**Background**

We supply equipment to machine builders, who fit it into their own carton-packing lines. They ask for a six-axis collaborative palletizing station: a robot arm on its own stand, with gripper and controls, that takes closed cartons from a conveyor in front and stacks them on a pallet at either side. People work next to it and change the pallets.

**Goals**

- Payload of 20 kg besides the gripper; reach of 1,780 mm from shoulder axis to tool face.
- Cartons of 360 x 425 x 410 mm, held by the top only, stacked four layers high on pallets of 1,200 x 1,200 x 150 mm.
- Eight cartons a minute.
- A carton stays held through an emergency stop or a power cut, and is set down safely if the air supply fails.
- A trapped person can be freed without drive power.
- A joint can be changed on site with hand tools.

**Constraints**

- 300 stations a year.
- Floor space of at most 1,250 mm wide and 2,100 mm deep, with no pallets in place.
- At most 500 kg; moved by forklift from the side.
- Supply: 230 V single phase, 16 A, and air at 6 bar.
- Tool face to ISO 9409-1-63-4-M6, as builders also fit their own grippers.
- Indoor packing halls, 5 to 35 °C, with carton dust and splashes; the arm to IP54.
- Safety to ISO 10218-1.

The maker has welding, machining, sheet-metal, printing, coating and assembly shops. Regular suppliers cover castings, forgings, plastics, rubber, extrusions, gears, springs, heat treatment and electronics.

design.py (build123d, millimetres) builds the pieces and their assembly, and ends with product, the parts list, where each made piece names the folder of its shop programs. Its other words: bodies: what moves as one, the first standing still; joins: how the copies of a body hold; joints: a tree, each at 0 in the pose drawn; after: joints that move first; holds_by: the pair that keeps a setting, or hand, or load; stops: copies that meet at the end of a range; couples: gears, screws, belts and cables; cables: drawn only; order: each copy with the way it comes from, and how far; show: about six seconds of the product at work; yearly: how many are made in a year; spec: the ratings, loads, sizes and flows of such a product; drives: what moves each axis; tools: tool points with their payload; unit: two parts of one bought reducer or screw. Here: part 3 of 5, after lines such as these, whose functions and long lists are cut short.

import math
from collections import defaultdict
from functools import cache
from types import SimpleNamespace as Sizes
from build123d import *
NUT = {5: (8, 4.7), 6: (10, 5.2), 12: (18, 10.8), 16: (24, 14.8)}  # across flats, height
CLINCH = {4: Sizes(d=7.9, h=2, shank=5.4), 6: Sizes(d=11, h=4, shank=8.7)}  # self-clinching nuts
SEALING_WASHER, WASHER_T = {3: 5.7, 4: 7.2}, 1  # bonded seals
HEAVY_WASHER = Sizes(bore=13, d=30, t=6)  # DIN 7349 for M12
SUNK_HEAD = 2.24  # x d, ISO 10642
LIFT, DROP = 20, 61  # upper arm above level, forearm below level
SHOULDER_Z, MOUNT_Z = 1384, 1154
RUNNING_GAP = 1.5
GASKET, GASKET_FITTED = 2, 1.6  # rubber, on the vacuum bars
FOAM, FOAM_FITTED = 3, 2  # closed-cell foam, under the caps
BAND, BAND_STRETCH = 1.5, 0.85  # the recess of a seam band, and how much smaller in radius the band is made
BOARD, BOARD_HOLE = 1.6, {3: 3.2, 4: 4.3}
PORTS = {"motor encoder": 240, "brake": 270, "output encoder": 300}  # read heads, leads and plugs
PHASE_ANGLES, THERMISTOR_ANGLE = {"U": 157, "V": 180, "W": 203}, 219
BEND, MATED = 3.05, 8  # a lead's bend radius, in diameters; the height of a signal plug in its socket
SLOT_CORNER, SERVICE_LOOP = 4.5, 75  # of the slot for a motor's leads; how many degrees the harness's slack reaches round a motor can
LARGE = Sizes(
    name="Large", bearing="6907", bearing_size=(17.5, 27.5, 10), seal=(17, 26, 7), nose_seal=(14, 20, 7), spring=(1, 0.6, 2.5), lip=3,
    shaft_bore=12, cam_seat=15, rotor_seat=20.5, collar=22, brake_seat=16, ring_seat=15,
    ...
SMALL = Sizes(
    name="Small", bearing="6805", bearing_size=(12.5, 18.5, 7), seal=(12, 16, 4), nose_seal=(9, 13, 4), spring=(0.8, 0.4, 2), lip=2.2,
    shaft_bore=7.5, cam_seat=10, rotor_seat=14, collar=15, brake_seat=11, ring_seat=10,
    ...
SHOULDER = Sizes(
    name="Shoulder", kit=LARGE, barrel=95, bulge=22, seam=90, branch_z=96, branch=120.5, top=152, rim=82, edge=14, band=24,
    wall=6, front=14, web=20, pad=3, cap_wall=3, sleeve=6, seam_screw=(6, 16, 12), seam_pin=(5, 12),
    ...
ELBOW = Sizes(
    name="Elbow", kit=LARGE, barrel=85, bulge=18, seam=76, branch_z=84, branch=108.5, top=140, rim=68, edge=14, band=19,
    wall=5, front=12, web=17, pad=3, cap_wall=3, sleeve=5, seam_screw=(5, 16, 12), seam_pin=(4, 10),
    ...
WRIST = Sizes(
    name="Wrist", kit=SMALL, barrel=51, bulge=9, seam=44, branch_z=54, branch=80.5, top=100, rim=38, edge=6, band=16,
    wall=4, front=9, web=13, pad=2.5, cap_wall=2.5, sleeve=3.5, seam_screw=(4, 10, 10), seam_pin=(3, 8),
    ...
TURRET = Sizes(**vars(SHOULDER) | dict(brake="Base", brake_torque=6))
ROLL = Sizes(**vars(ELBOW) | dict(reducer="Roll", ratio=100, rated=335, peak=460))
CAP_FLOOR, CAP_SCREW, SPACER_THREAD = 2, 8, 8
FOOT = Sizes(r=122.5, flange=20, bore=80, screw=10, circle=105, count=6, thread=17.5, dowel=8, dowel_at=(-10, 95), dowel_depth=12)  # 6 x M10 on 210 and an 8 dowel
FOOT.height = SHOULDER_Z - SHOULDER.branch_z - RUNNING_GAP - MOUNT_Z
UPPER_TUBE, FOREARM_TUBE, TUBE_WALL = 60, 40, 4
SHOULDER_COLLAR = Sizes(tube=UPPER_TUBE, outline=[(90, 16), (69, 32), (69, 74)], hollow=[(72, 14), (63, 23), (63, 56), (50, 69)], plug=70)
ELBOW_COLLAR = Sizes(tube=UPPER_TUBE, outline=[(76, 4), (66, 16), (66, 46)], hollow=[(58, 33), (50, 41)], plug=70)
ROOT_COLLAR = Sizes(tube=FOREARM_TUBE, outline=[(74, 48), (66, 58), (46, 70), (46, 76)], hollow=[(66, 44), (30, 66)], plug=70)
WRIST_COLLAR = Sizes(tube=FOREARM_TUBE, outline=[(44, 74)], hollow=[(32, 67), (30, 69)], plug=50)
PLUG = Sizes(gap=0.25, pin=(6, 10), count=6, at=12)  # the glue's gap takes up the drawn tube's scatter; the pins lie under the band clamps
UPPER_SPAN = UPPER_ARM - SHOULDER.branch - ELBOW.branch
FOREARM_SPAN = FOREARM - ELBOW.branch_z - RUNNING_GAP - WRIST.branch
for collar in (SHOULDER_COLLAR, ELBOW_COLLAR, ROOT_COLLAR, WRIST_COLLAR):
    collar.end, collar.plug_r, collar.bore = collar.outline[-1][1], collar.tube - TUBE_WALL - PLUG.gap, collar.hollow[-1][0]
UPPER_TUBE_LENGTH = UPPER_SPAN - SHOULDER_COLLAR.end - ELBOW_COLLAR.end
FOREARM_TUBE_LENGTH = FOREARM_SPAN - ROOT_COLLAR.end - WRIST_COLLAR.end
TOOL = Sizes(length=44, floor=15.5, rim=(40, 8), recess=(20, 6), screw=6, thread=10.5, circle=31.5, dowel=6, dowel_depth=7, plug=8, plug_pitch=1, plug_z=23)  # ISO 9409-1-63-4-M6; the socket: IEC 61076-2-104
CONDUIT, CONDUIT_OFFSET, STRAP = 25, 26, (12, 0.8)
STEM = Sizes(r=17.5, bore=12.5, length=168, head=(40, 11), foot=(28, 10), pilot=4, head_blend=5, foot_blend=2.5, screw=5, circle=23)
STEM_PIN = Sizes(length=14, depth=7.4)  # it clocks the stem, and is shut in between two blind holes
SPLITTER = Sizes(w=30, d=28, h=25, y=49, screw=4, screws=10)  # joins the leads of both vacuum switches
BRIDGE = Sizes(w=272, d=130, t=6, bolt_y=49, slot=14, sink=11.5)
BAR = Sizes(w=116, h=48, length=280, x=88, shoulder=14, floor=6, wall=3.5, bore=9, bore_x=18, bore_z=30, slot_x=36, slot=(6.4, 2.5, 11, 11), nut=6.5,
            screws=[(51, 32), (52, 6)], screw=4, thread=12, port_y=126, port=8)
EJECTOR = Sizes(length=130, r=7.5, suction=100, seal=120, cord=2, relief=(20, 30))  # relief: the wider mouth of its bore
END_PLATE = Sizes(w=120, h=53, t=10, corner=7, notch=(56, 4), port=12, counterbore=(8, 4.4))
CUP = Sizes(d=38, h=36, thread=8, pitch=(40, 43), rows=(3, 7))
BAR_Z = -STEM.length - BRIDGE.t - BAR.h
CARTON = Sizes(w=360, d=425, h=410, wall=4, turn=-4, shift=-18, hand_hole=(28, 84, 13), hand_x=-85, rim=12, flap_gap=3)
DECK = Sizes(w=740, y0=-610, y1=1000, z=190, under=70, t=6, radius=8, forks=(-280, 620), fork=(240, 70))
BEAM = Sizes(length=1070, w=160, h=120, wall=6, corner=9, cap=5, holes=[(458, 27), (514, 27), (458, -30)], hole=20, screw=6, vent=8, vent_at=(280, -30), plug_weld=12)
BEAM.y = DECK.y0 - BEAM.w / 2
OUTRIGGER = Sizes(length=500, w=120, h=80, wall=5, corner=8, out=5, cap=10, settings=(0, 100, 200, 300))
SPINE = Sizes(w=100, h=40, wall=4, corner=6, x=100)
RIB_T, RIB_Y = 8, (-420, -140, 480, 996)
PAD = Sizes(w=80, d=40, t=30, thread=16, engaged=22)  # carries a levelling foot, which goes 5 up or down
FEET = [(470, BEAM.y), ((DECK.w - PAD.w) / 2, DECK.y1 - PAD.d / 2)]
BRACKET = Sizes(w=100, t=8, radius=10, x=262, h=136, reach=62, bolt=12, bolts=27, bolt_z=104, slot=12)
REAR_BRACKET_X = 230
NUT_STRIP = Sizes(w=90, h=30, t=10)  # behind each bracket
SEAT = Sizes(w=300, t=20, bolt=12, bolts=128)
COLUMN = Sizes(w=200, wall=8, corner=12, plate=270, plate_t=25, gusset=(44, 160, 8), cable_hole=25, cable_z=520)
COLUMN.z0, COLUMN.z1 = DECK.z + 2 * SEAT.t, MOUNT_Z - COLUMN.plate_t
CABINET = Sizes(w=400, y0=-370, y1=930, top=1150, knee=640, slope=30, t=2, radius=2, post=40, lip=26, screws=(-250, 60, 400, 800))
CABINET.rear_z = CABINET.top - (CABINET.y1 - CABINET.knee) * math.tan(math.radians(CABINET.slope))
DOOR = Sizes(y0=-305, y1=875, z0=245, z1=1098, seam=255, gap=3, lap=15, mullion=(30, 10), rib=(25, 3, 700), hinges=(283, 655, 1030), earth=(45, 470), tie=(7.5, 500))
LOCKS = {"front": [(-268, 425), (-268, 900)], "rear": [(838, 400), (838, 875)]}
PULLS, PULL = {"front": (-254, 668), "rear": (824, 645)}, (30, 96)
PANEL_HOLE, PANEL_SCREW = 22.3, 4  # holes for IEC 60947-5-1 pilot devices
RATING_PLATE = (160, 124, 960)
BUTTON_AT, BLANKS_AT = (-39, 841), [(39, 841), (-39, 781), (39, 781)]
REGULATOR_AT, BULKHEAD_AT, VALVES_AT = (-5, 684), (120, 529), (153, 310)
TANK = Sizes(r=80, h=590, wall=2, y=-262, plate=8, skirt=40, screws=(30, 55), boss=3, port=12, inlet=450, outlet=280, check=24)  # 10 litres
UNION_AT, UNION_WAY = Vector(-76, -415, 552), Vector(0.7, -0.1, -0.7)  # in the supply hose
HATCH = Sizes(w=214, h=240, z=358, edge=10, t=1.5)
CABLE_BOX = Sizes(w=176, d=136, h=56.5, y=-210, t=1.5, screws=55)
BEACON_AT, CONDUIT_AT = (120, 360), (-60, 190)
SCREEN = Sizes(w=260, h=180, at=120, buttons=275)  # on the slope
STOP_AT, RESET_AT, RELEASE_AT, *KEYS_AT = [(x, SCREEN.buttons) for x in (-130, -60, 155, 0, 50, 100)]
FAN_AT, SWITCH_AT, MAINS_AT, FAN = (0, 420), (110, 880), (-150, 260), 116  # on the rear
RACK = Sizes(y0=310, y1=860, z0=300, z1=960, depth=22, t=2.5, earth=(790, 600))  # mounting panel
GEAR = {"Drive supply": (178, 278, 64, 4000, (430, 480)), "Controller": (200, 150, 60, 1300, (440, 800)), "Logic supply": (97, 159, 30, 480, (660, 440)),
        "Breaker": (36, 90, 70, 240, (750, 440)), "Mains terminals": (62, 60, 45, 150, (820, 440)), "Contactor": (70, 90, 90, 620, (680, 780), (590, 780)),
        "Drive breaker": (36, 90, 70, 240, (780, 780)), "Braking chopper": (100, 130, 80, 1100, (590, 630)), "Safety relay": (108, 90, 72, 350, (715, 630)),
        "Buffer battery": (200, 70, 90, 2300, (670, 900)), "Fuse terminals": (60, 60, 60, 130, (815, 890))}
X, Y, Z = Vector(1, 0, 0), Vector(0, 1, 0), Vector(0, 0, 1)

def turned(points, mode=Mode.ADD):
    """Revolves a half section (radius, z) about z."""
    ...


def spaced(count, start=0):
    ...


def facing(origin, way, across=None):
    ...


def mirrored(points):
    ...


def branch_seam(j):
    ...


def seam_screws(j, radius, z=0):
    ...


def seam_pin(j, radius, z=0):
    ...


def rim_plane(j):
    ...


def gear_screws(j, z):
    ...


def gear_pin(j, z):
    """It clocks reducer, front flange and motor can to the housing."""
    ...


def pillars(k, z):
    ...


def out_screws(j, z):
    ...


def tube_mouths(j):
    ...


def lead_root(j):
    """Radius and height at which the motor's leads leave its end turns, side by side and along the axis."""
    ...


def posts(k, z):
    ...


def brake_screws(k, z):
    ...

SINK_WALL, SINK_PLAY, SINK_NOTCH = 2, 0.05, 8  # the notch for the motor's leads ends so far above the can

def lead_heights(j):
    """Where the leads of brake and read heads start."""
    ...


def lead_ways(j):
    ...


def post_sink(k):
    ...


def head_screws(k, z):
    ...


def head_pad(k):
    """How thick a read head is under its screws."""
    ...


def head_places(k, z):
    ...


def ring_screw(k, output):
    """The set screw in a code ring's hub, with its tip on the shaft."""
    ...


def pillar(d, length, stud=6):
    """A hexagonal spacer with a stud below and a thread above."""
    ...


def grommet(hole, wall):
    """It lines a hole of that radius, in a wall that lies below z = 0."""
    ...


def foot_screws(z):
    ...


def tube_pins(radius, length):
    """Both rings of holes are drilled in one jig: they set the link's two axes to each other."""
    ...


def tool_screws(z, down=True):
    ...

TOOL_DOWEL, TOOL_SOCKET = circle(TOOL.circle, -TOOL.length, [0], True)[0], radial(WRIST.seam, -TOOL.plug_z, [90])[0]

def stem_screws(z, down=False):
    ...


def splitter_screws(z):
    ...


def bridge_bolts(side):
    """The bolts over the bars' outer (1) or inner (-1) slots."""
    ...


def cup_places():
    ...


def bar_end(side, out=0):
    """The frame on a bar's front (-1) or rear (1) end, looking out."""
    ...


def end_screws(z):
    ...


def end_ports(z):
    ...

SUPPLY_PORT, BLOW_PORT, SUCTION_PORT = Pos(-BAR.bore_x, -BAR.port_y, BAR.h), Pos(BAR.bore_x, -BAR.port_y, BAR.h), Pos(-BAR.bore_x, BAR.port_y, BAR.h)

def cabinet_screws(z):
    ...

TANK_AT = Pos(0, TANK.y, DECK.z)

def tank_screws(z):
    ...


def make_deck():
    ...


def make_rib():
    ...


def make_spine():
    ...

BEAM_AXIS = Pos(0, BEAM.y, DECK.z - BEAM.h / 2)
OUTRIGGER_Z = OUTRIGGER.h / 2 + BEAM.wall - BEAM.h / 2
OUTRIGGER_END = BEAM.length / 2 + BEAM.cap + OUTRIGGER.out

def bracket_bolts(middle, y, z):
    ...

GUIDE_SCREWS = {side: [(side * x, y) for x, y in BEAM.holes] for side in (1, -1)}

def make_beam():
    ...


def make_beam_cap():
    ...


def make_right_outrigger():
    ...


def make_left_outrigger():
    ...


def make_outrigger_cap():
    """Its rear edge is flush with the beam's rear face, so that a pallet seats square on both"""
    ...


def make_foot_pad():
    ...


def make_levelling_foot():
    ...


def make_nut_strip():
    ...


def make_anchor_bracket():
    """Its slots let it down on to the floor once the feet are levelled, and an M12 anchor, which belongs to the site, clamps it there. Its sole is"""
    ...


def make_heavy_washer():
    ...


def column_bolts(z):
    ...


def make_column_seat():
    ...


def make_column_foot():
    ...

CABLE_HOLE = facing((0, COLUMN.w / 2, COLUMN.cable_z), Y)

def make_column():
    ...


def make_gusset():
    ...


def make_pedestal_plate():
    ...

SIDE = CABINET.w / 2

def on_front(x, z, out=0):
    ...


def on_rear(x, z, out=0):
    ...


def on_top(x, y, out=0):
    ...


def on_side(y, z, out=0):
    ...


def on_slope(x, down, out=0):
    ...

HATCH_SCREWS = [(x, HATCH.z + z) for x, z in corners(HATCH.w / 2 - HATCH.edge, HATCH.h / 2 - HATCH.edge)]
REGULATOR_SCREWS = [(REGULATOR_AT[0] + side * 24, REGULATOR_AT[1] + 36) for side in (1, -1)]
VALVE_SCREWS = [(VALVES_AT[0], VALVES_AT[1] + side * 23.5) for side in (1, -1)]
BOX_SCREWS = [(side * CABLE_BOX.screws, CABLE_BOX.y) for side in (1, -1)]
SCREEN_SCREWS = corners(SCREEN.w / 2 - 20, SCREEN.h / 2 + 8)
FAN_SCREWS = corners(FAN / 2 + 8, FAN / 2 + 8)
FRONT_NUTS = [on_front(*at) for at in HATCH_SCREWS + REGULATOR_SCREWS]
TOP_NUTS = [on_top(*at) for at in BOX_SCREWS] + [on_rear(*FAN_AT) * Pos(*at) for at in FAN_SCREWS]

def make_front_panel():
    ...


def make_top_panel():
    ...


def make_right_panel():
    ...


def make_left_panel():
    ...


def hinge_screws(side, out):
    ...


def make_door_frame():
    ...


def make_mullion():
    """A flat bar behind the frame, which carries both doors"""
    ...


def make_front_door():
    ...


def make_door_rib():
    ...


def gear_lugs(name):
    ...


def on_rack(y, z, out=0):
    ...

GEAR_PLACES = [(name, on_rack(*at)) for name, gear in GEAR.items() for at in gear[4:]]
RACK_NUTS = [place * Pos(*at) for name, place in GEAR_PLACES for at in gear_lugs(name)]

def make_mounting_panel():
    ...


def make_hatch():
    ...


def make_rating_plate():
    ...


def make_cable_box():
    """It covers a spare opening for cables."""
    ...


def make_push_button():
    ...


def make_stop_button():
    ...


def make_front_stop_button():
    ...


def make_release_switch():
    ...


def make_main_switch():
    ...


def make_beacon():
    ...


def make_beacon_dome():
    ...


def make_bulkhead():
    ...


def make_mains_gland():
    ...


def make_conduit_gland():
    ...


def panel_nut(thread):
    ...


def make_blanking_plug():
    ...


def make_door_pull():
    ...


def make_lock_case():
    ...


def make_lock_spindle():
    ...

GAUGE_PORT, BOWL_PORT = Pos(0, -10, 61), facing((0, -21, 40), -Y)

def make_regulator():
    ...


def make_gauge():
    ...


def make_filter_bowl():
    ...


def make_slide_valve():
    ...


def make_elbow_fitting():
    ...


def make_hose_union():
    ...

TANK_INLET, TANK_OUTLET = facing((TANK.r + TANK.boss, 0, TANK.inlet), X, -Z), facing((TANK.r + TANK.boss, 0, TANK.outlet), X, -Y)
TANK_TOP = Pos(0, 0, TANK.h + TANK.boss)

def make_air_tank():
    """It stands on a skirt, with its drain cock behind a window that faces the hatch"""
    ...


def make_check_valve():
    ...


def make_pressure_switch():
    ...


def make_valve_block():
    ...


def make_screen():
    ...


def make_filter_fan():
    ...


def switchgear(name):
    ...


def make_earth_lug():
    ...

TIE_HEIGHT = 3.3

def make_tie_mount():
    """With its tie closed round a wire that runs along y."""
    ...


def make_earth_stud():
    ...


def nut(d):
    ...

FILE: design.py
@cache
def clinch_nut(d):
    c = CLINCH[d]
    with BuildPart() as part:
        turned([(d / 2, -0.9), (c.shank / 2, -0.9), (c.shank / 2, 0), (c.d / 2, 0), (c.d / 2, c.h), (d / 2, c.h)])
    return part.part


@cache
def dowel(d, length):
    with BuildPart() as part:
        turned([(0, 0), (d / 2, 0, 0.1 * d), (d / 2, length, 0.1 * d), (0, length)])
    return part.part


# ================================================================ where each copy lies, on which body, and in what order it goes in
places, bodies, joins, fasteners = defaultdict(list), {"station": []}, [], {}


def triple(vector):
    return [round(v, 4) + 0 for v in vector]


def way_in(frame, way):
    return (frame * Pos(*way)).position - frame.position


def point_in(frame, *point):
    return (frame * Pos(*point)).position


class Bench:
    """Steps of assembly, given in one frame, for one body."""

    def __init__(self, body="station", frame=Location()):
        self.body, self.frame, self.steps = body, frame, []

    def copy(self, piece, place, body=None):
        places[piece].append(self.frame * place)
        name = f"{piece}-{len(places[piece])}"
        bodies.setdefault(body or self.body, []).append(name)
        return name

    def step(self, copies, way, travel):
        self.steps.append({"put": copies, "from": triple(way), "travel": travel} if self.steps else {"put": copies})

    def put(self, piece, place=Location(), way=None, travel=80, body=None, **joined):
        """One copy, which comes from its own +z unless a way is given; joined: kind of join = the other copy or copies."""
        name = self.copy(piece, place, body)
        self.step([name], way_in(self.frame, way) if way else way_in(self.frame * place, Z), travel)
        joins.extend([name, other, kind] for kind, others in joined.items() for other in ([others] if isinstance(others, str) else others))
        return name

    def put_all(self, piece, spots, travel=40, way=None):
        names = [self.copy(piece, place) for place in spots]
        steps = defaultdict(list)
        for name, place in zip(names, spots):
            steps[tuple(triple(way_in(self.frame, way) if way else way_in(self.frame * place, Z)))].append(name)
        for direction, copies in steps.items():
            self.step(copies, direction, travel)
        return names

    def put_unit(self, parts, place, way, travel):
        """The parts (piece, body) of one bought unit."""
        names = [self.copy(piece, place, body) for piece, body in parts]
        self.step(names, way_in(self.frame, way), travel)
        return names

    def screws(self, standard, d, length, spots, travel=None):
        kind = {"ISO4762": "Cap screw", "ISO10642": "Countersunk screw", "ISO7380": "Button screw", "ISO4017": "Hexagon bolt", "ISO4026": "Set screw"}[standard]
        fasteners[f"{kind} M{d}x{length}"] = f"{standard} M{d}x{length}"
        return self.put_all(f"{kind} M{d}x{length}", spots, travel or length + 2)

    def pin(self, d, length, place, **joined):
        fasteners[f"Dowel {d}x{length}"] = f"ISO2338 {d}x{length}"
        return self.put(f"Dowel {d}x{length}", place, travel=length + 2, **joined)

    def clinch(self, d, spots, sheet):
        joins.extend([name, sheet, "press"] for name in self.put_all(f"Clinch nut M{d}", spots, 10))

    def earth(self, place, metal):
        """A stud, welded on and masked before coating, with its lug and nut. Gives the point where the wire leaves, downward."""
        self.put("Earth stud", place, travel=12, weld=metal)
        self.put("Earth lug", place * Pos(0, 0, 0.8), travel=12)
        self.put("Nut M5", place * Pos(0, 0, 1.6), travel=12)
        return point_in(place, 0, -18, TIE_HEIGHT)

    def put_group(self, name, bench, way, travel):
        self.steps.append({"group": name, "steps": bench.steps})
        self.steps.append({"put": [f"@{name}"], "from": triple(way_in(self.frame, way)), "travel": travel})

    def aside(self, body=None, frame=None):
        """Another bench, for a group."""
        return Bench(body or self.body, self.frame if frame is None else frame)

    def within(self, body=None, frame=None):
        """The same list of steps, for another body or frame."""
        other = self.aside(body, frame)
        other.steps = self.steps
        return other


shop = Bench()
FLIP, BACK = Rot(180, 0, 0), Pos(0, 0, -RUNNING_GAP)

# ---------------------------------------------------------------- base: MAG welded, then powder coated
deck = shop.put("Deck")
spines = [shop.put("Spine", Pos(side * SPINE.x, 0, DECK.z - DECK.t - SPINE.h / 2), -Z, 150, weld=deck) for side in (1, -1)]
ribs = [shop.put("Rib", Pos(0, y, 0), -Z, 150, weld=deck) for y in RIB_Y]
seat = shop.put("Column seat", Pos(0, 0, DECK.z), weld=deck)
beam = shop.put("Beam", BEAM_AXIS, -Y, weld=deck)
feet = [Pos(x, y, DECK.under) for x, y in mirrored(FEET)]
for place in feet:
    shop.put("Foot pad", place, -Z, weld=beam if place.position.Y < 0 else [ribs[-1], deck])
# Two bolts draw each nut strip against its wall for welding. The front ones are plug welded through the beam from outside, and the welds ground flush; the rear ones have a fillet at each end.
for side in (1, -1):
    strip = shop.copy("Nut strip", facing((side * BRACKET.x, BEAM.y - BEAM.w / 2 + BEAM.wall, BRACKET.bolt_z), -Y, X))
    shop.steps.append({"put": [strip], "path": [[0, 30, 0], [side * (BEAM.length / 2 - BRACKET.x + NUT_STRIP.w), 0, 0]]})
    joins.append([strip, beam, "weld"])
for side in (1, -1):
    shop.put("Nut strip", facing((side * REAR_BRACKET_X, RIB_Y[-1] - RIB_T / 2, BRACKET.bolt_z), Y, X), -Z, 60, weld=ribs[-1])
    shop.put("Beam cap", BEAM_AXIS * facing((side * BEAM.length / 2, 0, 0), X * side, Y * side), weld=beam)
for wall, x, length in ((Pos(0, BEAM.y - BEAM.w / 2), BRACKET.x, 30), (Pos(0, RIB_Y[-1] + RIB_T / 2) * Rot(0, 0, 180), REAR_BRACKET_X, 35)):
    anchors = shop.within(frame=wall)
    anchors.put_all("Anchor bracket", [Pos(side * x, 0, 0) for side in (1, -1)], way=-Y)
    anchors.put_all("Heavy washer M12", bracket_bolts(x, -BRACKET.t, BRACKET.bolt_z))
    anchors.screws("ISO4017", BRACKET.bolt, length, bracket_bolts(x, -BRACKET.t - HEAVY_WASHER.t, BRACKET.bolt_z))
for side, name in ((1, "Right"), (-1, "Left")):
    guide = shop.aside(frame=BEAM_AXIS * Pos(0, 0, OUTRIGGER_Z))
    tube = guide.put(f"{name} outrigger")
    guide.put("Outrigger cap", facing((side * (OUTRIGGER_END + OUTRIGGER.cap / 2), 0, 0), X * side, Y), weld=tube)
    shop.put_group(f"{name.lower()} pallet guide", guide, X * side, OUTRIGGER.length + 10)
    shop.within(frame=guide.frame).screws("ISO4762", BEAM.screw, 12, [Pos(x, y, OUTRIGGER.wall - OUTRIGGER.h / 2) for x, y in GUIDE_SCREWS[side]])
for n, place in enumerate(feet, 1):
    leg = shop.aside(frame=place)
    leg.put("Levelling foot", Pos(0, 0, -DECK.under))
    leg.put("Nut M16", Pos(0, 0, -PAD.t - NUT[PAD.thread][1]))
    shop.put_group(f"foot {n}", leg, -Z, 30)

post = shop.aside()
column_foot = post.put("Column foot", Pos(0, 0, DECK.z + SEAT.t))
column = post.put("Column", weld=column_foot)
for angle in spaced(4):
    post.put("Gusset", Rot(0, 0, angle) * Pos(COLUMN.w / 2, 0, COLUMN.z0), weld=[column, column_foot])
pedestal = post.put("Pedestal plate", Pos(0, 0, MOUNT_Z), weld=column)
COLUMN_EARTH = post.earth(facing((60, COLUMN.w / 2, COLUMN.cable_z - 50), Y, -X), column)
post.put("Column grommet", CABLE_HOLE, travel=20, snap=column)
shop.put_group("column", post, Z, 60)
for place in column_bolts(COLUMN.z0):
    shop.screws("ISO4762", 12, 35, [place])

reserve = shop.aside(frame=TANK_AT)
TANK_ELBOWS = (TANK_INLET * Pos(0, 0, TANK.check), TANK_OUTLET)
reserve.put("Air tank")
reserve.put("Check valve", TANK_INLET)
reserve.put("Pressure switch", TANK_TOP)
reserve.put_all("Elbow fitting", TANK_ELBOWS)
shop.put_group("air reserve", reserve, Z, 60)
shop.screws("ISO4762", 6, 16, [TANK_AT * p * FLIP for p in tank_screws(-DECK.t)], 130)

# ---------------------------------------------------------------- cabinet: TIG welded at the corners, the frames spot welded
shell = shop.aside()


def weld_panel(piece, way, d, nuts, to=()):
    """A panel gets its clinch nuts before it is welded in."""
    bench = shell.aside()
    sheet = bench.put(piece)
    bench.clinch(d, nuts, sheet)
    shell.put_group(piece.lower(), bench, way, 60)
    joins.extend([sheet, other, "weld"] for other in to)
    return sheet


def behind(spots, t=CABINET.t):
    return [place * Pos(0, 0, -t) * FLIP for place in spots]


floor_nuts = cabinet_screws(DECK.z + CABINET.t)
left = shell.put("Left panel")
shell.clinch(6, [place for place in floor_nuts if place.position.X < 0], left)
rack = weld_panel("Mounting panel", X, PANEL_SCREW, behind(RACK_NUTS, RACK.t), [left])
front = weld_panel("Front panel", -Y, PANEL_SCREW, behind(FRONT_NUTS), [left])
right = weld_panel("Right panel", X, 6, [place for place in floor_nuts if place.position.X > 0], [front])
door_frame = shell.put("Door frame", way=-X, travel=20, weld=right)
mullion = shell.put("Mullion", way=-X, travel=20, weld=door_frame)
weld_panel("Top panel", Y + Z, PANEL_SCREW, behind(TOP_NUTS), [left, right, front])
RACK_EARTH = shell.earth(on_rack(*RACK.earth), rack)


def through_panel(piece, place, thread=22):
    shell.put(piece, place)
    shell.put(f"Panel nut M{thread}", place * Pos(0, 0, -CABINET.t), way_in(place, -Z), 60)


shell.put("Touch screen", on_slope(0, SCREEN.at))
shell.screws("ISO7380", 4, 8, [on_slope(0, SCREEN.at, -CABINET.t) * Pos(*at) * FLIP for at in SCREEN_SCREWS])
through_panel("Stop button", on_slope(*STOP_AT))
through_panel("Reset button", on_slope(*RESET_AT))
through_panel("Release switch", on_slope(*RELEASE_AT))
for at in KEYS_AT:
    through_panel("Run button", on_slope(*at))
through_panel("Conduit gland", on_top(*CONDUIT_AT), 32)
shell.put_unit([("Beacon", None), ("Beacon dome", None)], on_top(*BEACON_AT), Z, 40)
shell.put("Panel nut M22", on_top(*BEACON_AT, -CABINET.t), -Z, 30)
through_panel("Front stop button", on_front(*BUTTON_AT))
through_panel("Bulkhead fitting", on_front(*BULKHEAD_AT))
through_panel("Main switch", on_rear(*SWITCH_AT))
through_panel("Mains gland", on_rear(*MAINS_AT))
for at in BLANKS_AT:
    shell.put("Blanking plug", on_front(*at), snap=front)
for name, place in GEAR_PLACES:
    shell.put(name, place, travel=120)
    shell.screws("ISO7380", 4, 8, [place * Pos(*at, 3) for at in gear_lugs(name)])
shell.put("Valve block", on_front(*VALVES_AT, -CABINET.t) * Rot(0, 180, 0))
shell.screws("ISO7380", 6, 10, [on_front(*at) for at in VALVE_SCREWS])
shell.put("Filter fan", on_rear(*FAN_AT))
shell.screws("ISO7380", 4, 10, [on_rear(*FAN_AT, 6) * Pos(*at) for at in FAN_SCREWS])
shell.put("Rating plate", on_front(0, RATING_PLATE[2]), glue=front)
shell.put("Hatch", on_front(0, HATCH.z))
shell.screws("ISO7380", 4, 6, [on_front(*at, HATCH.t) for at in HATCH_SCREWS])
shell.put_all("Box spacer", [on_top(*at) for at in BOX_SCREWS])
shell.put("Cable box", on_top(0, CABLE_BOX.y))
shell.screws("ISO7380", 4, 6, [on_top(*at, CABLE_BOX.h) for at in BOX_SCREWS])

air = shop.aside(frame=on_front(*REGULATOR_AT))
air.put("Regulator")
air.put("Gauge", GAUGE_PORT)
air.put("Filter bowl", BOWL_PORT)
air.put("Slide valve", facing((-21, 0, 40), -X))
AIR_IN, AIR_OUT = facing((-89, 0, 40), -X, -Y), facing((21, 0, 40), X, Z - Y)
air.put("Elbow fitting", AIR_IN)
air.put("Elbow fitting", AIR_OUT)
shell.put_group("air unit", air, -Y, 40)
shell.screws("ISO7380", 4, 8, [on_front(*at, 3) for at in REGULATOR_SCREWS])


DOORS = {"front": -1, "rear": 1}
LOCK_BODIES = {which: (f"{which} lower lock", f"{which} upper lock") for which in DOORS}


def build_door(which, side):
    """A door with its rib, earth stud, pull and two quarter-turn locks."""
    bench, middle = shop.aside(f"{which} door"), (DOOR.seam + (DOOR.y0 if side < 0 else DOOR.y1)) / 2
    leaf = bench.put(f"{which.title()} door")
    bench.put("Door rib", Pos(SIDE - CABINET.t, middle, DOOR.z0 + 50 + DOOR.rib[2] / 2) * Rot(0, 0, 90), -X, weld=leaf)
    stud = on_side(DOOR.seam + side * DOOR.earth[0], DOOR.earth[1], -CABINET.t) * Rot(0, 180, 0)
    earth = bench.earth(stud, leaf)
    bench.put("Tie mount", stud * Pos(0, -45), travel=10, glue=leaf)
    tie = on_side(DOOR.seam + side * DOOR.tie[0], DOOR.tie[1], -2 * CABINET.t - DOOR.mullion[1]) * Rot(0, 180, 0)
    mount = shell.copy("Tie mount", tie)
    shell.steps.append({"put": [mount], "path": [[-10, 0, 0], [0, side * 60, 0], [80, 0, 0]]})  # through the door's opening
    joins.append([mount, mullion, "glue"])
    bench.put("Door pull", on_side(*PULLS[which]), snap=leaf)
    locks, seats = [], [on_side(*at) * Rot(0, 0, 180 * (side < 0)) for at in LOCKS[which]]
    for place, lock_body in zip(seats, LOCK_BODIES[which]):
        locks.append(bench.put_unit([("Lock case", None), ("Lock spindle", lock_body)], place, X, 30))
        bench.put("Panel nut M22", place * Pos(0, 0, -CABINET.t), -X, 30)
    return Sizes(bench=bench, leaf=leaf, earth=earth, tie=point_in(tie, 0, 0, TIE_HEIGHT), locks=locks, seats=seats)


doors = {which: build_door(which, side) for which, side in DOORS.items()}
pair = doors["front"].bench
pair.put_group("rear door", doors["rear"].bench, Y, 20)
hinges = [pair.put_unit([("Hinge base", "station"), ("Front hinge leaf", "front door"), ("Rear hinge leaf", "rear door")], on_side(DOOR.seam, z), X, 30) for z in DOOR.hinges]
for which, side in DOORS.items():
    pair.within(f"{which} door").screws("ISO7380", 5, 8, behind(hinge_screws(side, 0)))
shell.put_group("doors", pair, X, 60)
shell.screws("ISO7380", 5, 20, behind(hinge_screws(0, -2 * CABINET.t), DOOR.mullion[1]), 50)
for which in DOORS:
    for place, lock_body in zip(doors[which].seats, LOCK_BODIES[which]):
        shell.put("Lock cam", place, -X, 60, lock_body)
        shell.within(lock_body).screws("ISO7380", 5, 6, behind([place], 18), 40)
shop.put_group("cabinet", shell, Z, 1000)
shop.screws("ISO4762", 6, 16, [p * FLIP for p in cabinet_screws(DECK.z - DECK.t)], 130)
shop.put("Hose union", facing(UNION_AT, UNION_WAY), -Y, 30)

# ---------------------------------------------------------------- the arm's frames: seams, and each housing
AXES = ("base", "shoulder", "elbow", "forearm roll", "wrist pitch", "tool roll")
LINKS = ("station", "turret", "upper arm", "elbow block", "forearm", "wrist", "tool")
SIZES = (TURRET, SHOULDER, ELBOW, ROLL, WRIST, WRIST)
SPEEDS = (120, 120, 150, 210, 210, 210)
FOOT_SEAM = Pos(0, 0, MOUNT_Z + FOOT.height)
J1 = FOOT_SEAM * BACK.inverse()
SHOULDER_SEAM = J1 * branch_seam(SHOULDER)
J2 = SHOULDER_SEAM * BACK.inverse() * Rot(0, 0, 90 - LIFT)
UPPER_ROOT = J2 * branch_seam(SHOULDER)
UPPER_END = UPPER_ROOT * Pos(0, 0, UPPER_SPAN) * FLIP
J3 = UPPER_END * branch_seam(ELBOW).inverse()
ELBOW_SEAM = J3 * BACK * Rot(0, 0, LIFT + DROP)
J4 = ELBOW_SEAM * branch_seam(ELBOW).inverse()
FOREARM_ROOT = J4 * BACK
FOREARM_END = FOREARM_ROOT * Pos(0, 0, -FOREARM_SPAN) * Rot(0, 0, 180)
J5 = FOREARM_END * branch_seam(WRIST).inverse()
WRIST_SEAM = J5 * BACK * Rot(0, 0, DROP - 90)
J6 = WRIST_SEAM * branch_seam(WRIST).inverse()
TOOL_SEAM = J6 * BACK * Rot(0, 0, 180)
TOOL_FACE = TOOL_SEAM * Pos(0, 0, -TOOL.length)
FRAMES = (J1, J2, J3, J4, J5, J6)
OUTPUT_SEAMS = (FOOT_SEAM, SHOULDER_SEAM, ELBOW_SEAM, FOREARM_ROOT, WRIST_SEAM, TOOL_SEAM)
CASES = tuple(LINKS[n] for n in (1, 2, 2, 3, 4, 5))  # the body that carries each housing,
OUTPUTS = tuple(LINKS[n] for n in (0, 1, 3, 4, 5, 6))  # and each output flange

def build_joint(n):
    """One joint, complete but for its cap. All screws of the arm are grade 12.9, the countersunk ones 10.9, and go in with thread locker.
    Every press fit is made on the bare shaft, where a sleeve reaches the ring that is pressed: the front bearing's through its flange, before the seal goes in.
    The drive is then stacked on the reducer, and the housing is lowered over it, with the motor's leads standing straight up.
    Before the brake goes on they are bent out of their slot, and bedded there in silicone."""
    j, spin = SIZES[n], f"{AXES[n]} rotor"
    k, size, kit = j.kit, j.name, j.kit.name
    bench = Bench(CASES[n], FRAMES[n])
    out = bench.within(OUTPUTS[n], OUTPUT_SEAMS[n] * BACK.inverse())
    rings = [(f"Bearing {k.bearing} outer ring", None), (f"Bearing {k.bearing} inner ring", spin)]

    spindle = bench.aside()
    shaft = spindle.put(f"{size} rotor shaft", body=spin)
    magnets = spindle.put(f"{size} rotor", travel=110, body=spin, press=shaft)
    _, rear_ring = spindle.put_unit(rings, Pos(0, 0, j.wall_z), Z, 60)
    spindle.put(f"{kit} brake hub", Pos(0, 0, j.can_end), travel=40, body=spin, press=shaft)
    cover = bench.aside()
    flange = cover.put(f"{size} front flange")
    _, front_ring = cover.put_unit(rings, Pos(0, 0, j.bearing_z), Z, 20)
    cover.put(f"Snap ring {2 * k.bearing_size[1]:g}", Pos(0, 0, j.rotor_z), travel=10)
    cover.put(f"{size} O ring", Pos(0, 0, j.seal_z + j.pilot[1] / 2), -Z, 10)
    cover.pin(*j.gear_pin[:2], gear_pin(j, j.gear_end - j.gear_pin[2])[0], press=flange)
    spindle.put_group(f"{AXES[n]} front flange", cover, -Z, j.web_end)
    spindle.put(f"{kit} shaft seal", Pos(0, 0, j.seal_z), -Z, j.gear_end, press=flange)
    cam = spindle.put(f"{j.reducer} wave generator", way=-Z, travel=j.cam_end, body=spin, press=shaft)
    spindle.put(f"Circlip {2 * k.cam_seat}", Pos(0, 0, j.cam_z), -Z, j.cam_z, spin)
    joins.extend([ring_on_shaft, shaft, "press"] for ring_on_shaft in (front_ring, rear_ring))

    motor = bench.aside()
    can = motor.put(f"{size} motor can")
    wound = motor.put(f"{size} stator", way=-Z, glue=can)

    drive = bench.aside()
    gear = [bench.copy(f"{j.reducer} bearing case", Location()), bench.copy(f"{j.reducer} circular spline", Location()),
            out.copy(f"{j.reducer} output ring", Location()), out.copy(f"{j.reducer} flexspline", Location())]
    drive.step(gear, Z, 0)
    drive.put(f"{kit} nose seal", Pos(0, 0, j.nose_seal_z + k.nose_seal[2]) * FLIP, -Z, 25, OUTPUTS[n], press=gear[2])
    drive.put_group(f"{AXES[n]} rotor", spindle, Z, j.gear_end)
    drive.put(f"{kit} wave spring", Pos(0, 0, j.spring_z), travel=50)
    drive.put_group(f"{AXES[n]} stator", motor, Z, j.shaft_end - j.can_z + 5)
    bench.put(f"{size} housing")
    bench.put_group(f"{AXES[n]} drive", drive, -Z, j.shaft_end + 5)
    bench.screws("ISO4762", *j.gear_screw[:2], gear_screws(j, j.web_end))

    hub = out.aside()
    output = hub.put(f"{size} output flange")
    tube = hub.put(f"{size} cable tube", travel=25, press=output)
    hub.put(f"{kit} tube bush", tube_mouths(j)[0], travel=30, press=tube)
    bench.put_group(f"{AXES[n]} output", hub, -Z, j.tube_end + 5)
    out.screws("ISO4762", *j.out_screw[:2], out_screws(j, -j.out_disc))

    bench.put_unit([(f"{j.brake} brake", None), (f"{j.brake} brake disc", spin)], Pos(0, 0, j.can_end), Z, 80)
    bench.screws("ISO4762", *k.brake_screw[:2], brake_screws(k, j.brake_end))
    for which, body, z in (("motor", spin, j.shaft_end - k.ring[1]), ("output", OUTPUTS[n], j.ring_z)):
        code = bench.within(body, bench.frame * Pos(0, 0, z))
        code.put(f"{kit} {which} code ring")
        code.screws("ISO4026", *k.ring_screw, [ring_screw(k, which == "output")])
    for place, which in zip(head_places(k, j.brake_end), ("motor", "output")):
        bench.put(f"{kit} {which} read head", place)
        bench.screws("ISO4762", *k.head_screw[:2], [place * p for p in head_screws(k, head_pad(k))])

    spacers = [f"Spacer M{k.pillar}x{length}" for length in k.pillars]
    bench.put_all(spacers[0], posts(k, j.can_end))
    cup = bench.aside()
    sink = cup.put(f"{size} heat sink")
    tube_rings = [(f"Bearing {k.tube_bearing} outer ring", None), (f"Bearing {k.tube_bearing} inner ring", OUTPUTS[n])]
    joins.append([cup.put_unit(tube_rings, Pos(0, 0, j.tube_end - k.tube_bearing_size[2]), Z, 10)[0], sink, "press"])
    bench.put_group(f"{AXES[n]} heat sink", cup, Z, 70)
    bench.screws("ISO10642", k.pillar, k.sink.screw, posts(k, j.lid_end - (post_sink(k) - SUNK_HEAD * k.pillar) / 2))
    out.put(f"{kit} tube bush", tube_mouths(j)[1], travel=12, press=tube)
    joins.extend([guard, sink, "snap"] for guard in bench.put_all("Lead grommet", lead_ways(j), 8))
    joins.extend([pad, sink, "glue"] for pad in bench.put_all(f"{kit} gap pad", [Pos(*at, j.lid_end) for at in k.bridges]))
    bench.put_all(f"Sleeve M{k.pillar}", pillars(k, j.lid_end))
    bench.put(f"{kit} drive board", Pos(0, 0, j.board_z))
    bench.put_all(spacers[1], pillars(k, j.board_z + BOARD))
    wires = bench.put(f"{kit} wire rack", Pos(0, 0, j.rack_z))
    bench.put(f"{kit} wire guard", Pos(0, 0, j.rack_z + k.rack[0]), travel=10, snap=wires)
    bench.put_all(spacers[2], pillars(k, j.rack_z + k.rack[0]))
    return Sizes(bench=bench, motor=[wound, magnets], gear=[cam, gear[3]])


def close_seam(j, seam, body, band=None):
    """The pin, the screws and the band of a seam."""
    bench, skin = shop.within(body, seam), j.seam - BAND - 0.3
    bench.pin(*j.seam_pin, seam_pin(j, skin - j.seam_pin[1])[0])
    bench.screws("ISO10642", *j.seam_screw[:2], seam_screws(j, skin))
    # The band is a closed ring: it waits on the link, and is then stretched over the screws
    shop.steps.append({"put": [bench.copy(band or f"{j.name} seam band", Pos(0, 0, -j.band))], "in_place": "opened"})


def build_link(name, frame, radius, length, start, collars, clamps):
    """A tube, bonded and pinned on two collars. The worm-drive clamps of its conduit holders are then opened, laid round it over the pins, and tightened."""
    bench = Bench(name, frame)
    tube = bench.put(f"{name.split()[0].title()} tube", Pos(0, 0, start))
    plugs = [bench.put(piece, place, way, 100, glue=tube) for piece, place, way in collars]
    for n, place in enumerate(tube_pins(radius - 0.3 - PLUG.pin[1], length)):
        bench.pin(*PLUG.pin, Pos(0, 0, start) * place, press=plugs[n // PLUG.count])
    for place in clamps:
        bench.put(f"{name.capitalize()} conduit holder", place, way_in(place, X), 30)
        clamp = bench.copy(f"{name.capitalize()} band clamp", place)
        bench.steps.append({"put": [clamp], "in_place": "opened"})
        joins.append([clamp, tube, "clamp"])
    return bench


joints = [build_joint(n) for n in range(6)]
UPPER_CLAMPS = [Pos(0, 0, SHOULDER_COLLAR.end + PLUG.at) * Rot(0, 0, 35), Pos(0, 0, UPPER_SPAN - ELBOW_COLLAR.end - PLUG.at) * Rot(0, 0, 125)]
FOREARM_CLAMPS = [Pos(0, 0, WRIST_COLLAR.end + PLUG.at - FOREARM_SPAN) * Rot(0, 0, 230), Pos(0, 0, -ROOT_COLLAR.end - PLUG.at) * Rot(0, 0, 255)]
upper_arm = build_link("upper arm", UPPER_ROOT, UPPER_TUBE, UPPER_TUBE_LENGTH, SHOULDER_COLLAR.end,
                       [("Shoulder collar", Location(), -Z), ("Elbow collar", Pos(0, 0, UPPER_SPAN) * FLIP, Z)], UPPER_CLAMPS)
forearm = build_link("forearm", FOREARM_ROOT, FOREARM_TUBE, FOREARM_TUBE_LENGTH, WRIST_COLLAR.end - FOREARM_SPAN,
                     [("Wrist collar", Pos(0, 0, -FOREARM_SPAN) * Rot(0, 0, 180), -Z), ("Root collar", Location(), Z)], FOREARM_CLAMPS)

shop.pin(FOOT.dowel, 20, Pos(*FOOT.dowel_at, MOUNT_Z - FOOT.dowel_depth + 1), press=pedestal)
shop.put("Foot", FOOT_SEAM)
shop.screws("ISO4762", FOOT.screw, 35, foot_screws(MOUNT_Z + FOOT.flange))
for name, bench, j, seam, way, body in (
        ("base joint", joints[0].bench, SHOULDER, FOOT_SEAM, Z, "station"),
        ("shoulder joint", joints[1].bench, SHOULDER, SHOULDER_SEAM, Z, "turret"),
        ("upper arm", upper_arm, SHOULDER, UPPER_ROOT, Z, "upper arm"),
        ("elbow joint", joints[2].bench, ELBOW, UPPER_END, -Z, "upper arm"),
        ("roll joint", joints[3].bench, ELBOW, ELBOW_SEAM, -Z, "elbow block"),
        ("forearm", forearm, ELBOW, FOREARM_ROOT, -Z, "forearm"),
        ("pitch joint", joints[4].bench, WRIST, FOREARM_END, -Z, "forearm"),
        ("tool joint", joints[5].bench, WRIST, WRIST_SEAM, -Z, "wrist")):
    shop.within(frame=seam).put_group(name, bench, way, j.band + 10)
    close_seam(j, seam, body, "Forearm seam band" if seam is FOREARM_ROOT else None)
hand = shop.within("tool", TOOL_SEAM)
tool_flange = hand.put("Tool flange", way=-Z)
hand.put("Tool socket", TOOL_SOCKET, travel=12)
close_seam(WRIST, TOOL_SEAM, "tool")
for j, frame, body in zip(SIZES, FRAMES, CASES):
    lid = shop.within(body, frame)
    lid.put(f"{j.name} cap gasket", rim_plane(j).location * Pos(0, 0, (FOAM_FITTED - FOAM) / 2), Z, 130)
    lid.put(f"{j.name} cap", travel=130)
    lid.put_all(f"Sealing washer M{j.kit.pillar}", pillars(j.kit, j.boss_z + CAP_FLOOR), 12)
    lid.screws("ISO4762", j.kit.pillar, CAP_SCREW, pillars(j.kit, j.boss_z + CAP_FLOOR + WASHER_T))

# ---------------------------------------------------------------- gripper: cups, fittings, plugs, switches and ejectors go in with thread sealant
hand = shop.within("tool", TOOL_FACE)
stalk = hand.aside()
stalk.put("Stem")
stalk.pin(TOOL.dowel, STEM_PIN.length, Pos(TOOL.circle, 0, -STEM_PIN.depth))
hand.put_group("stem", stalk, -Z, 20)
hand.screws("ISO4762", TOOL.screw, 20, tool_screws(-STEM.head[1]))
hand.put("Bridge", Pos(0, 0, -STEM.length - BRIDGE.t), -Z)
hand.screws("ISO10642", STEM.screw, 16, stem_screws(-STEM.length - BRIDGE.t + (BRIDGE.sink - SUNK_HEAD * STEM.screw) / 2, True))
hand.put("Sensor splitter", Pos(0, 0, -STEM.length), Y, 40)
hand.screws("ISO4762", SPLITTER.screw, 30, splitter_screws(SPLITTER.h - STEM.length))
BARS = [TOOL_FACE * Pos(side * BAR.x, 0, BAR_Z) for side in (-1, 1)]
for side, frame in zip((-1, 1), BARS):
    bar = hand.aside(frame=frame)
    bar.put("Vacuum bar")
    for y in (BRIDGE.bolt_y, -BRIDGE.bolt_y):
        bar.put_all("Slot nut", [Pos(x, y, BAR.h) for x in (BAR.slot_x, -BAR.slot_x)], BAR.length / 2, Y * (y / abs(y)))
    for end in (-1, 1):
        bar.put("End gasket", bar_end(end, (GASKET_FITTED - GASKET) / 2))
        plate = bar.aside(frame=frame * bar_end(end, GASKET_FITTED))
        plate.put("End plate")
        ports = end_ports(END_PLATE.t)
        if end < 0:
            plate.put_all("Port plug", [p * Pos(0, 0, -1.5) for p in ports])
        else:
            cartridge = end_ports(0)[0] * FLIP
            plate.put("Vacuum switch", ports[1])
            plate.put("Ejector", cartridge, travel=12)
            plate.put("Ejector O ring", cartridge * Pos(0, 0, EJECTOR.seal), travel=15)
        bar.put_group(f"bar end {side} {end}", plate, Y * end, BAR.length)
        bar.within(frame=plate.frame).screws("ISO4762", BAR.screw, 16, end_screws(END_PLATE.t - END_PLATE.counterbore[1]))
    bar.put_all("Suction cup", cup_places(), 10)
    bar.put("Push fitting", SUPPLY_PORT, travel=10)
    bar.put("Check fitting", BLOW_PORT, travel=10)
    bar.screws("ISO4026", BAR.port, 6, [SUCTION_PORT])
    bar.screws("ISO4026", 6, 30, [Pos(side * BAR.slot_x, y, BAR.h + 20) for y in (BRIDGE.bolt_y, -BRIDGE.bolt_y)])
    hand.put_group(f"bar {side}", bar, -Z, 30)
hand.screws("ISO4762", 6, 16, [Pos(x, y, -STEM.length) for x, y in bridge_bolts(-1)])
hand.put_all("Nut M6", [Pos(x, y, -STEM.length) for x, y in bridge_bolts(1)], 20)
FORKS = [TOOL_FACE * facing((2, -84, 62), (-0.7, -0.35, -0.62), Y.cross(Vector(-0.7, -0.35, -0.62))),
         TOOL_FACE * facing((40, -84, 24), (-0.8, -0.45, -0.4), Y.cross(Vector(-0.8, -0.45, -0.4)))]
FORK_INLETS = (10, 8)
for inlet, place in zip(FORK_INLETS, FORKS):
    shop.within("wrist").put(f"Y connector {inlet}", place, -Y, 30)
CUP_Z = BAR_Z - CUP.h
# 42 cups of 590 mm2 hold the carton with 1,240 N at 0.5 bar. Within TOOL_SPEED it sees 4.9 m/s2 sideways in a stop, and 7.6 if the base brake closes:
# with a friction of 0.5 and a factor of 2 these ask 790 and 1,000 N, and the corner cup bears 15 and 20 of its 30 N. It is drawn empty
hand.put("Carton", Pos(CARTON.shift, 0, CUP_Z) * Rot(0, 0, CARTON.turn), -Y, 500)


# ================================================================ cables and tubes
def routed(stops, d, finish="black rubber"):
    """A cable along corners (body, point), each rounded to a little over three diameters."""
    points, through = [Vector(p) for _, p in stops], []
    ways = [(b - a).normalized() for a, b in zip(points, points[1:])]
    for (body, _), point, a, b in zip(stops, points, [ways[0], *ways], [*ways, ways[-1]]):
        reach = BEND * d * math.tan(math.radians(a.get_angle(b)) / 2)
        for at, way in [(point - a * reach, a), (point + b * reach, b)][:1 + (reach > 0.01)]:
            if not through or (Vector(*through[-1][1]) - at).dot(way) < -0.5:
                through.append([body, triple(at), triple(way)])
    return {"d": d, "finish": finish, "through": through}


def draped(stops, d, finish):
    """A hose through points (body, point) or (body, point, direction)."""
    points = [Vector(stop[1]) for stop in stops]
    ways = [(b - a).normalized() for a, b in zip(points, points[1:])]
    return {"d": d, "finish": finish, "through": [[stop[0], triple(point), triple((stop[2] if len(stop) > 2 else a + b).normalized())]
                                                   for stop, point, a, b in zip(stops, points, [ways[0], *ways], [*ways, ways[-1]])]}


def on_joint(n, *points, body=None):
    return [(body or CASES[n], point_in(FRAMES[n], *p)) for p in points]


def polar(radius, angle, z):
    return radius * math.cos(math.radians(angle)), radius * math.sin(math.radians(angle)), z


CORES = {1: "red rubber", -1: "black rubber", 0: "violet rubber"}  # the harness: plus, return and the control lead


def core_d(k, core):
    return k.core if core else k.control


def core_offset(k):
    return (k.core + k.control) / 2 + 0.1


def headroom(j):
    """The board's top, and the level at which leads cross over the wire rack."""
    return j.board_z + BOARD, j.cap_end - j.cap_wall - j.kit.core


def service_loop(j, core):
    """Slack for the next joint's twist: a loose U round the motor can, the plus core to one side and the return to the other. The control lead lies inside the first."""
    k, side, apart = j.kit, core or 1, core_offset(j.kit)
    turn, inset = 2 * BEND * k.core + 1, apart * (not core)
    low = max(j.branch_z + turn, j.web_end + j.gear_screw[0] + k.core)
    leg = lambda z: [(k.lane, core * apart, z), polar(k.loop_r, side * SERVICE_LOOP / 2, z), polar(k.loop_r, side * SERVICE_LOOP - 10 * (not core), z)]
    return leg(low + turn + 2 * apart - inset) + leg(low + inset)[::-1]


def to_branch(n, core, slack=False):
    """From a board's terminal or plug, down beside the heat sink, into the branch."""
    j = SIZES[n]
    k, (top, high) = j.kit, headroom(j)
    (x, y), apart = k.supply, core * core_offset(k)
    lug = [(x, core * y, top + k.lug[1]), (k.lane, core * y, top + k.lug[1])]
    plug = [(*k.branch_plug, top + MATED / 2), (*k.branch_plug, high - 2), (k.lane, 0, high - 2)]
    return on_joint(n, *(lug if core else plug), *service_loop(j, core) * slack, (k.lane, apart, j.branch_z), (j.branch - 5, apart, j.branch_z))


def to_tube(n, core, leads=None, start=None):
    """From a board's terminal or plug, over the wire rack, to which it is tied, and down the cable tube."""
    j = SIZES[n]
    k, leads, (top, high) = j.kit, leads or j.kit, headroom(j)
    if core:
        end, down = Vector(start or (k.supply[0], core * k.supply[1])), Vector(0, core * core_offset(leads))
        knee = down + (end - down).normalized() * (1.35 * BEND * leads.core)
        way = [(end.X, end.Y, top + k.lug[1] + 2), (knee.X, knee.Y, high)]
    else:
        end, down = Vector(start or k.tube_plug), Vector(-core_offset(leads), 0)
        way = [(end.X, end.Y, top + MATED / 2), (end.X, end.Y, high)]
    return on_joint(n, *way, (down.X, down.Y, high), (down.X, down.Y, j.tube_end)) + on_joint(n, (down.X, down.Y, j.tube_z), body=OUTPUTS[n])


def harness(core):
    """From the cabinet up the column, and from board to board."""
    apart = core * core_offset(LARGE)
    start = terminal("Braking chopper", 30, 15 * core) if core else terminal("Safety relay", -40, 30)
    column = fixed(start, (apart, start.Y, start.Z), (apart, 280, COLUMN.cable_z), (apart, 0, COLUMN.cable_z))
    trunk = [column + to_tube(0, core)[::-1], to_branch(0, core, slack=True) + to_tube(1, core)[-2::-1], to_branch(1, core) + to_branch(2, core)[::-1],
             to_tube(2, core)[:-1] + to_branch(3, core, slack=True)[::-1]]
    wrist = [to_tube(3, core, SMALL, LARGE.outlet if core > 0 else None) + to_branch(4, core)[::-1], to_tube(4, core)[:-1] + to_branch(5, core, slack=True)[::-1]]
    return [routed(way, core_d(k, core), CORES[core]) for k, ways in ((LARGE, trunk), (SMALL, wrist)) for way in ways]


def motor_lead(j, place):
    """From the end turns, at one of four places side by side, up the can's slot and out through the heat sink's notch at 45 degrees."""
    (r, z), d = lead_root(j), j.kit.phase
    y, knee, clear = (1.5 - place) * (d + 0.3), z + 1.4 * d, j.can_r + SINK_WALL + 1.2 * d
    return [(-r, y, z), (-r, y, knee), (-clear, y, knee + clear - r)]


def joint_leads(n):
    """The motor's three leads to their terminals; those of its thermistor, of brake and encoders out through the heat sink, round the board's edge and down into their plugs."""
    j = SIZES[n]
    k, top = j.kit, headroom(j)[0]
    out = max(max(j.can_r, k.phase_r + k.lug[0] - 1) + BEND * k.phase, k.board[0] + k.phase)
    way = [(out, j.lid_z), (out, top + k.lug[1]), (k.phase_r, top + k.lug[1])]
    leads = [routed(on_joint(n, *motor_lead(j, place), *[polar(r, angle, z) for r, z in way]), k.phase, "orange rubber") for place, angle in enumerate(PHASE_ANGLES.values())]
    out, high = max(j.can_r + SINK_WALL + BEND * k.signal, k.board[0] + k.signal + 1), top + MATED + BEND * k.signal
    way = [(out, j.lid_z), (out, high), (k.thermistor_r, high), (k.thermistor_r, top + MATED / 2)]
    leads.append(routed(on_joint(n, *motor_lead(j, 3), *[polar(r, THERMISTOR_ANGLE + 6 * (r == out), z) for r, z in way]), k.signal, "grey rubber"))
    for (port, low), start, colour in zip(lead_heights(j).items(), (k.head[0], k.brake[1], k.head[0]), ("white", "red", "blue")):
        way = [(start, low), (out, low), (out, high), (k.port_r, high), (k.port_r, top + MATED / 2)]
        leads.append(routed(on_joint(n, *[polar(r, PORTS[port], z) for r, z in way]), k.signal, f"{colour} rubber"))
    return leads


def fixed(*points):
    return [("station", p) for p in points]


def terminal(name, y=0, z=0, copy=0):
    """A point on the face of a piece of switchgear."""
    return point_in(on_rack(*GEAR[name][4 + copy]), y, z, GEAR[name][2])


def wire(start, end, d, lane, finish="black rubber", leave=X, enter=X):
    """A wire in the cabinet, which runs in the plane x = lane."""
    def stub(point, way):
        if abs(way.X) > 0.9:
            return [point, Vector(lane, point.Y, point.Z)]
        turn = point + way * (7 * d)
        return [point, turn] + [Vector(lane, turn.Y, turn.Z)] * (abs(turn.X - lane) > 7 * d)
    return routed(fixed(*stub(start, leave), *stub(end, enter)[::-1]), d, finish)


def device_wire(place, depth, end, d, lane, finish="grey rubber"):
    return wire(point_in(place, 0, 0, -depth), end, d, lane, finish, way_in(place, -Z))


def both_leads(place, depth, end, lane, finish):
    """Out and back, for a button or a lamp."""
    return [device_wire(place * Pos(4 * side, 0, 0), depth, end + Y * (3 * side), 2, lane + 2 * side, colour) for side, colour in ((1, finish), (-1, "blue rubber"))]


def door_strap(which, z):
    """An earth wire, tied to the door and to the mullion, with a hanging loop between them that is long enough for the open door."""
    lug, tie, end = doors[which].earth, doors[which].tie, terminal("Mains terminals", 10, z)
    low, high = lug - Z * 130, tie + Z * 40
    return routed([(f"{which} door", lug), (f"{which} door", low)] + fixed(low - X * 30, (tie.X, tie.Y, low.Z), high, (-60, end.Y, high.Z), (-60, end.Y, end.Z), end), 3, "green rubber")


def holder_stop(body, frame, place, tube, way):
    return body, point_in(frame * place, tube + CONDUIT_OFFSET, 0, 0), way_in(frame, way)


def on_tool(*points, body="tool"):
    return [(body, point_in(TOOL_FACE, *p)) for p in points]


def fork_stop(n, x, z):
    return "wrist", point_in(FORKS[n], x, 0, z), way_in(FORKS[n], Z)


def bar_hose(n, bar, port, bends, finish):
    fitting = point_in(BARS[bar] * port, 0, 0, 12)
    return draped([fork_stop(n, 7.5 * (1 - 2 * bar), 12), *on_tool(*bends), ("tool", fitting + Z * 14, -Z), ("tool", fitting, -Z)], 8, finish)


ORANGE, BLUE, RED = "#ee5a2c plastic", "#2256c8 plastic", "#e0392b plastic"
CONDUIT_END, CONDUIT_WAY = (16, -46, -30), Vector(0.8, 0.2, -0.5)
VALVE_PORTS = [point_in(on_front(*VALVES_AT, -CABINET.t - 75), 0, side * 18, 0) for side in (1, -1)]
GLAND_FOOT = point_in(on_top(*CONDUIT_AT), 0, 0, -10)
TANK_IN, TANK_OUT = (point_in(TANK_AT * place, 14, 0, 13) for place in TANK_ELBOWS)
SWITCH_TOP, SWITCH_INPUT = point_in(TANK_AT * TANK_TOP, 0, 0, 36), terminal("Controller", -80, 60)
SPLITTER_AT = TOOL_FACE * Pos(0, SPLITTER.y, -STEM.length)


def copies(piece, shape):
    return [place * shape for place in places[piece]]


if __name__ == "__main__":
    assembly = Compound(children=[
        *copies("Deck", make_deck()),  # Deck
        *copies("Spine", make_spine()),  # Spine
        *copies("Rib", make_rib()),  # Rib
        *copies("Column seat", make_column_seat()),  # Column seat
        *copies("Beam", make_beam()),  # Beam
        *copies("Foot pad", make_foot_pad()),  # Foot pad
        *copies("Beam cap", make_beam_cap()),  # Beam cap
        *copies("Nut strip", make_nut_strip()),  # Nut strip
        *copies("Anchor bracket", make_anchor_bracket()),  # Anchor bracket
        *copies("Heavy washer M12", make_heavy_washer()),  # Heavy washer M12
        *copies("Right outrigger", make_right_outrigger()),  # Right outrigger
        *copies("Outrigger cap", make_outrigger_cap()),  # Outrigger cap
        *copies("Left outrigger", make_left_outrigger()),  # Left outrigger
        *copies("Levelling foot", make_levelling_foot()),  # Levelling foot
        *copies("Nut M16", nut(16)),  # Nut M16
        *copies("Column foot", make_column_foot()),  # Column foot
        *copies("Column", make_column()),  # Column
        *copies("Gusset", make_gusset()),  # Gusset
        *copies("Pedestal plate", make_pedestal_plate()),  # Pedestal plate
        *copies("Earth stud", make_earth_stud()),  # Earth stud
        *copies("Earth lug", make_earth_lug()),  # Earth lug
        *copies("Nut M5", nut(5)),  # Nut M5
        *copies("Column grommet", grommet(COLUMN.cable_hole / 2, COLUMN.wall)),  # Column grommet
        *copies("Left panel", make_left_panel()),  # Left panel
        *copies("Clinch nut M6", clinch_nut(6)),  # Clinch nut M6
        *copies("Mounting panel", make_mounting_panel()),  # Mounting panel
        *copies("Clinch nut M4", clinch_nut(4)),  # Clinch nut M4
        *copies("Front panel", make_front_panel()),  # Front panel
        *copies("Right panel", make_right_panel()),  # Right panel
        *copies("Door frame", make_door_frame()),  # Door frame
        *copies("Mullion", make_mullion()),  # Mullion
        *copies("Top panel", make_top_panel()),  # Top panel
        *copies("Touch screen", make_screen()),  # Touch screen
        *copies("Stop button", make_stop_button()),  # Stop button
        *copies("Panel nut M22", panel_nut(22)),  # Panel nut M22
        *copies("Run button", make_push_button()),  # Run button
        *copies("Conduit gland", make_conduit_gland()),  # Conduit gland
        *copies("Panel nut M32", panel_nut(32)),  # Panel nut M32
        *copies("Beacon", make_beacon()),  # Beacon
        *copies("Beacon dome", make_beacon_dome()),  # Beacon dome
        *copies("Reset button", make_push_button()),  # Reset button
        *copies("Release switch", make_release_switch()),  # Release switch
        *copies("Front stop button", make_front_stop_button()),  # Front stop button
        *copies("Bulkhead fitting", make_bulkhead()),  # Bulkhead fitting
        *copies("Main switch", make_main_switch()),  # Main switch
        *copies("Mains gland", make_mains_gland()),  # Mains gland
        *copies("Blanking plug", make_blanking_plug()),  # Blanking plug
        *copies("Drive supply", switchgear("Drive supply")),  # Drive supply
        *copies("Controller", switchgear("Controller")),  # Controller
        *copies("Logic supply", switchgear("Logic supply")),  # Logic supply
        *copies("Breaker", switchgear("Breaker")),  # Breaker
        *copies("Mains terminals", switchgear("Mains terminals")),  # Mains terminals
        *copies("Contactor", switchgear("Contactor")),  # Contactor
        *copies("Drive breaker", switchgear("Drive breaker")),  # Drive breaker
        *copies("Braking chopper", switchgear("Braking chopper")),  # Braking chopper
        *copies("Safety relay", switchgear("Safety relay")),  # Safety relay
        *copies("Buffer battery", switchgear("Buffer battery")),  # Buffer battery
        *copies("Fuse terminals", switchgear("Fuse terminals")),  # Fuse terminals
        *copies("Air tank", make_air_tank()),  # Air tank
        *copies("Check valve", make_check_valve()),  # Check valve
        *copies("Pressure switch", make_pressure_switch()),  # Pressure switch
        *copies("Hose union", make_hose_union()),  # Hose union
        *copies("Valve block", make_valve_block()),  # Valve block
        *copies("Filter fan", make_filter_fan()),  # Filter fan
        *copies("Rating plate", make_rating_plate()),  # Rating plate
        *copies("Hatch", make_hatch()),  # Hatch
        *copies("Box spacer", pillar(4, CABLE_BOX.h - CABLE_BOX.t)),  # Box spacer
        *copies("Cable box", make_cable_box()),  # Cable box
        *copies("Regulator", make_regulator()),  # Regulator
        *copies("Gauge", make_gauge()),  # Gauge
        *copies("Filter bowl", make_filter_bowl()),  # Filter bowl
        *copies("Slide valve", make_slide_valve()),  # Slide valve
        *copies("Elbow fitting", make_elbow_fitting()),  # Elbow fitting
        *copies("Front door", make_front_door()),  # Front door
        *copies("Door rib", make_door_rib()),  # Door rib
        *copies("Tie mount", make_tie_mount()),  # Tie mount
        *copies("Door pull", make_door_pull()),  # Door pull
        *copies("Lock case", make_lock_case()),  # Lock case
        *copies("Lock spindle", make_lock_spindle()),  # Lock spindle
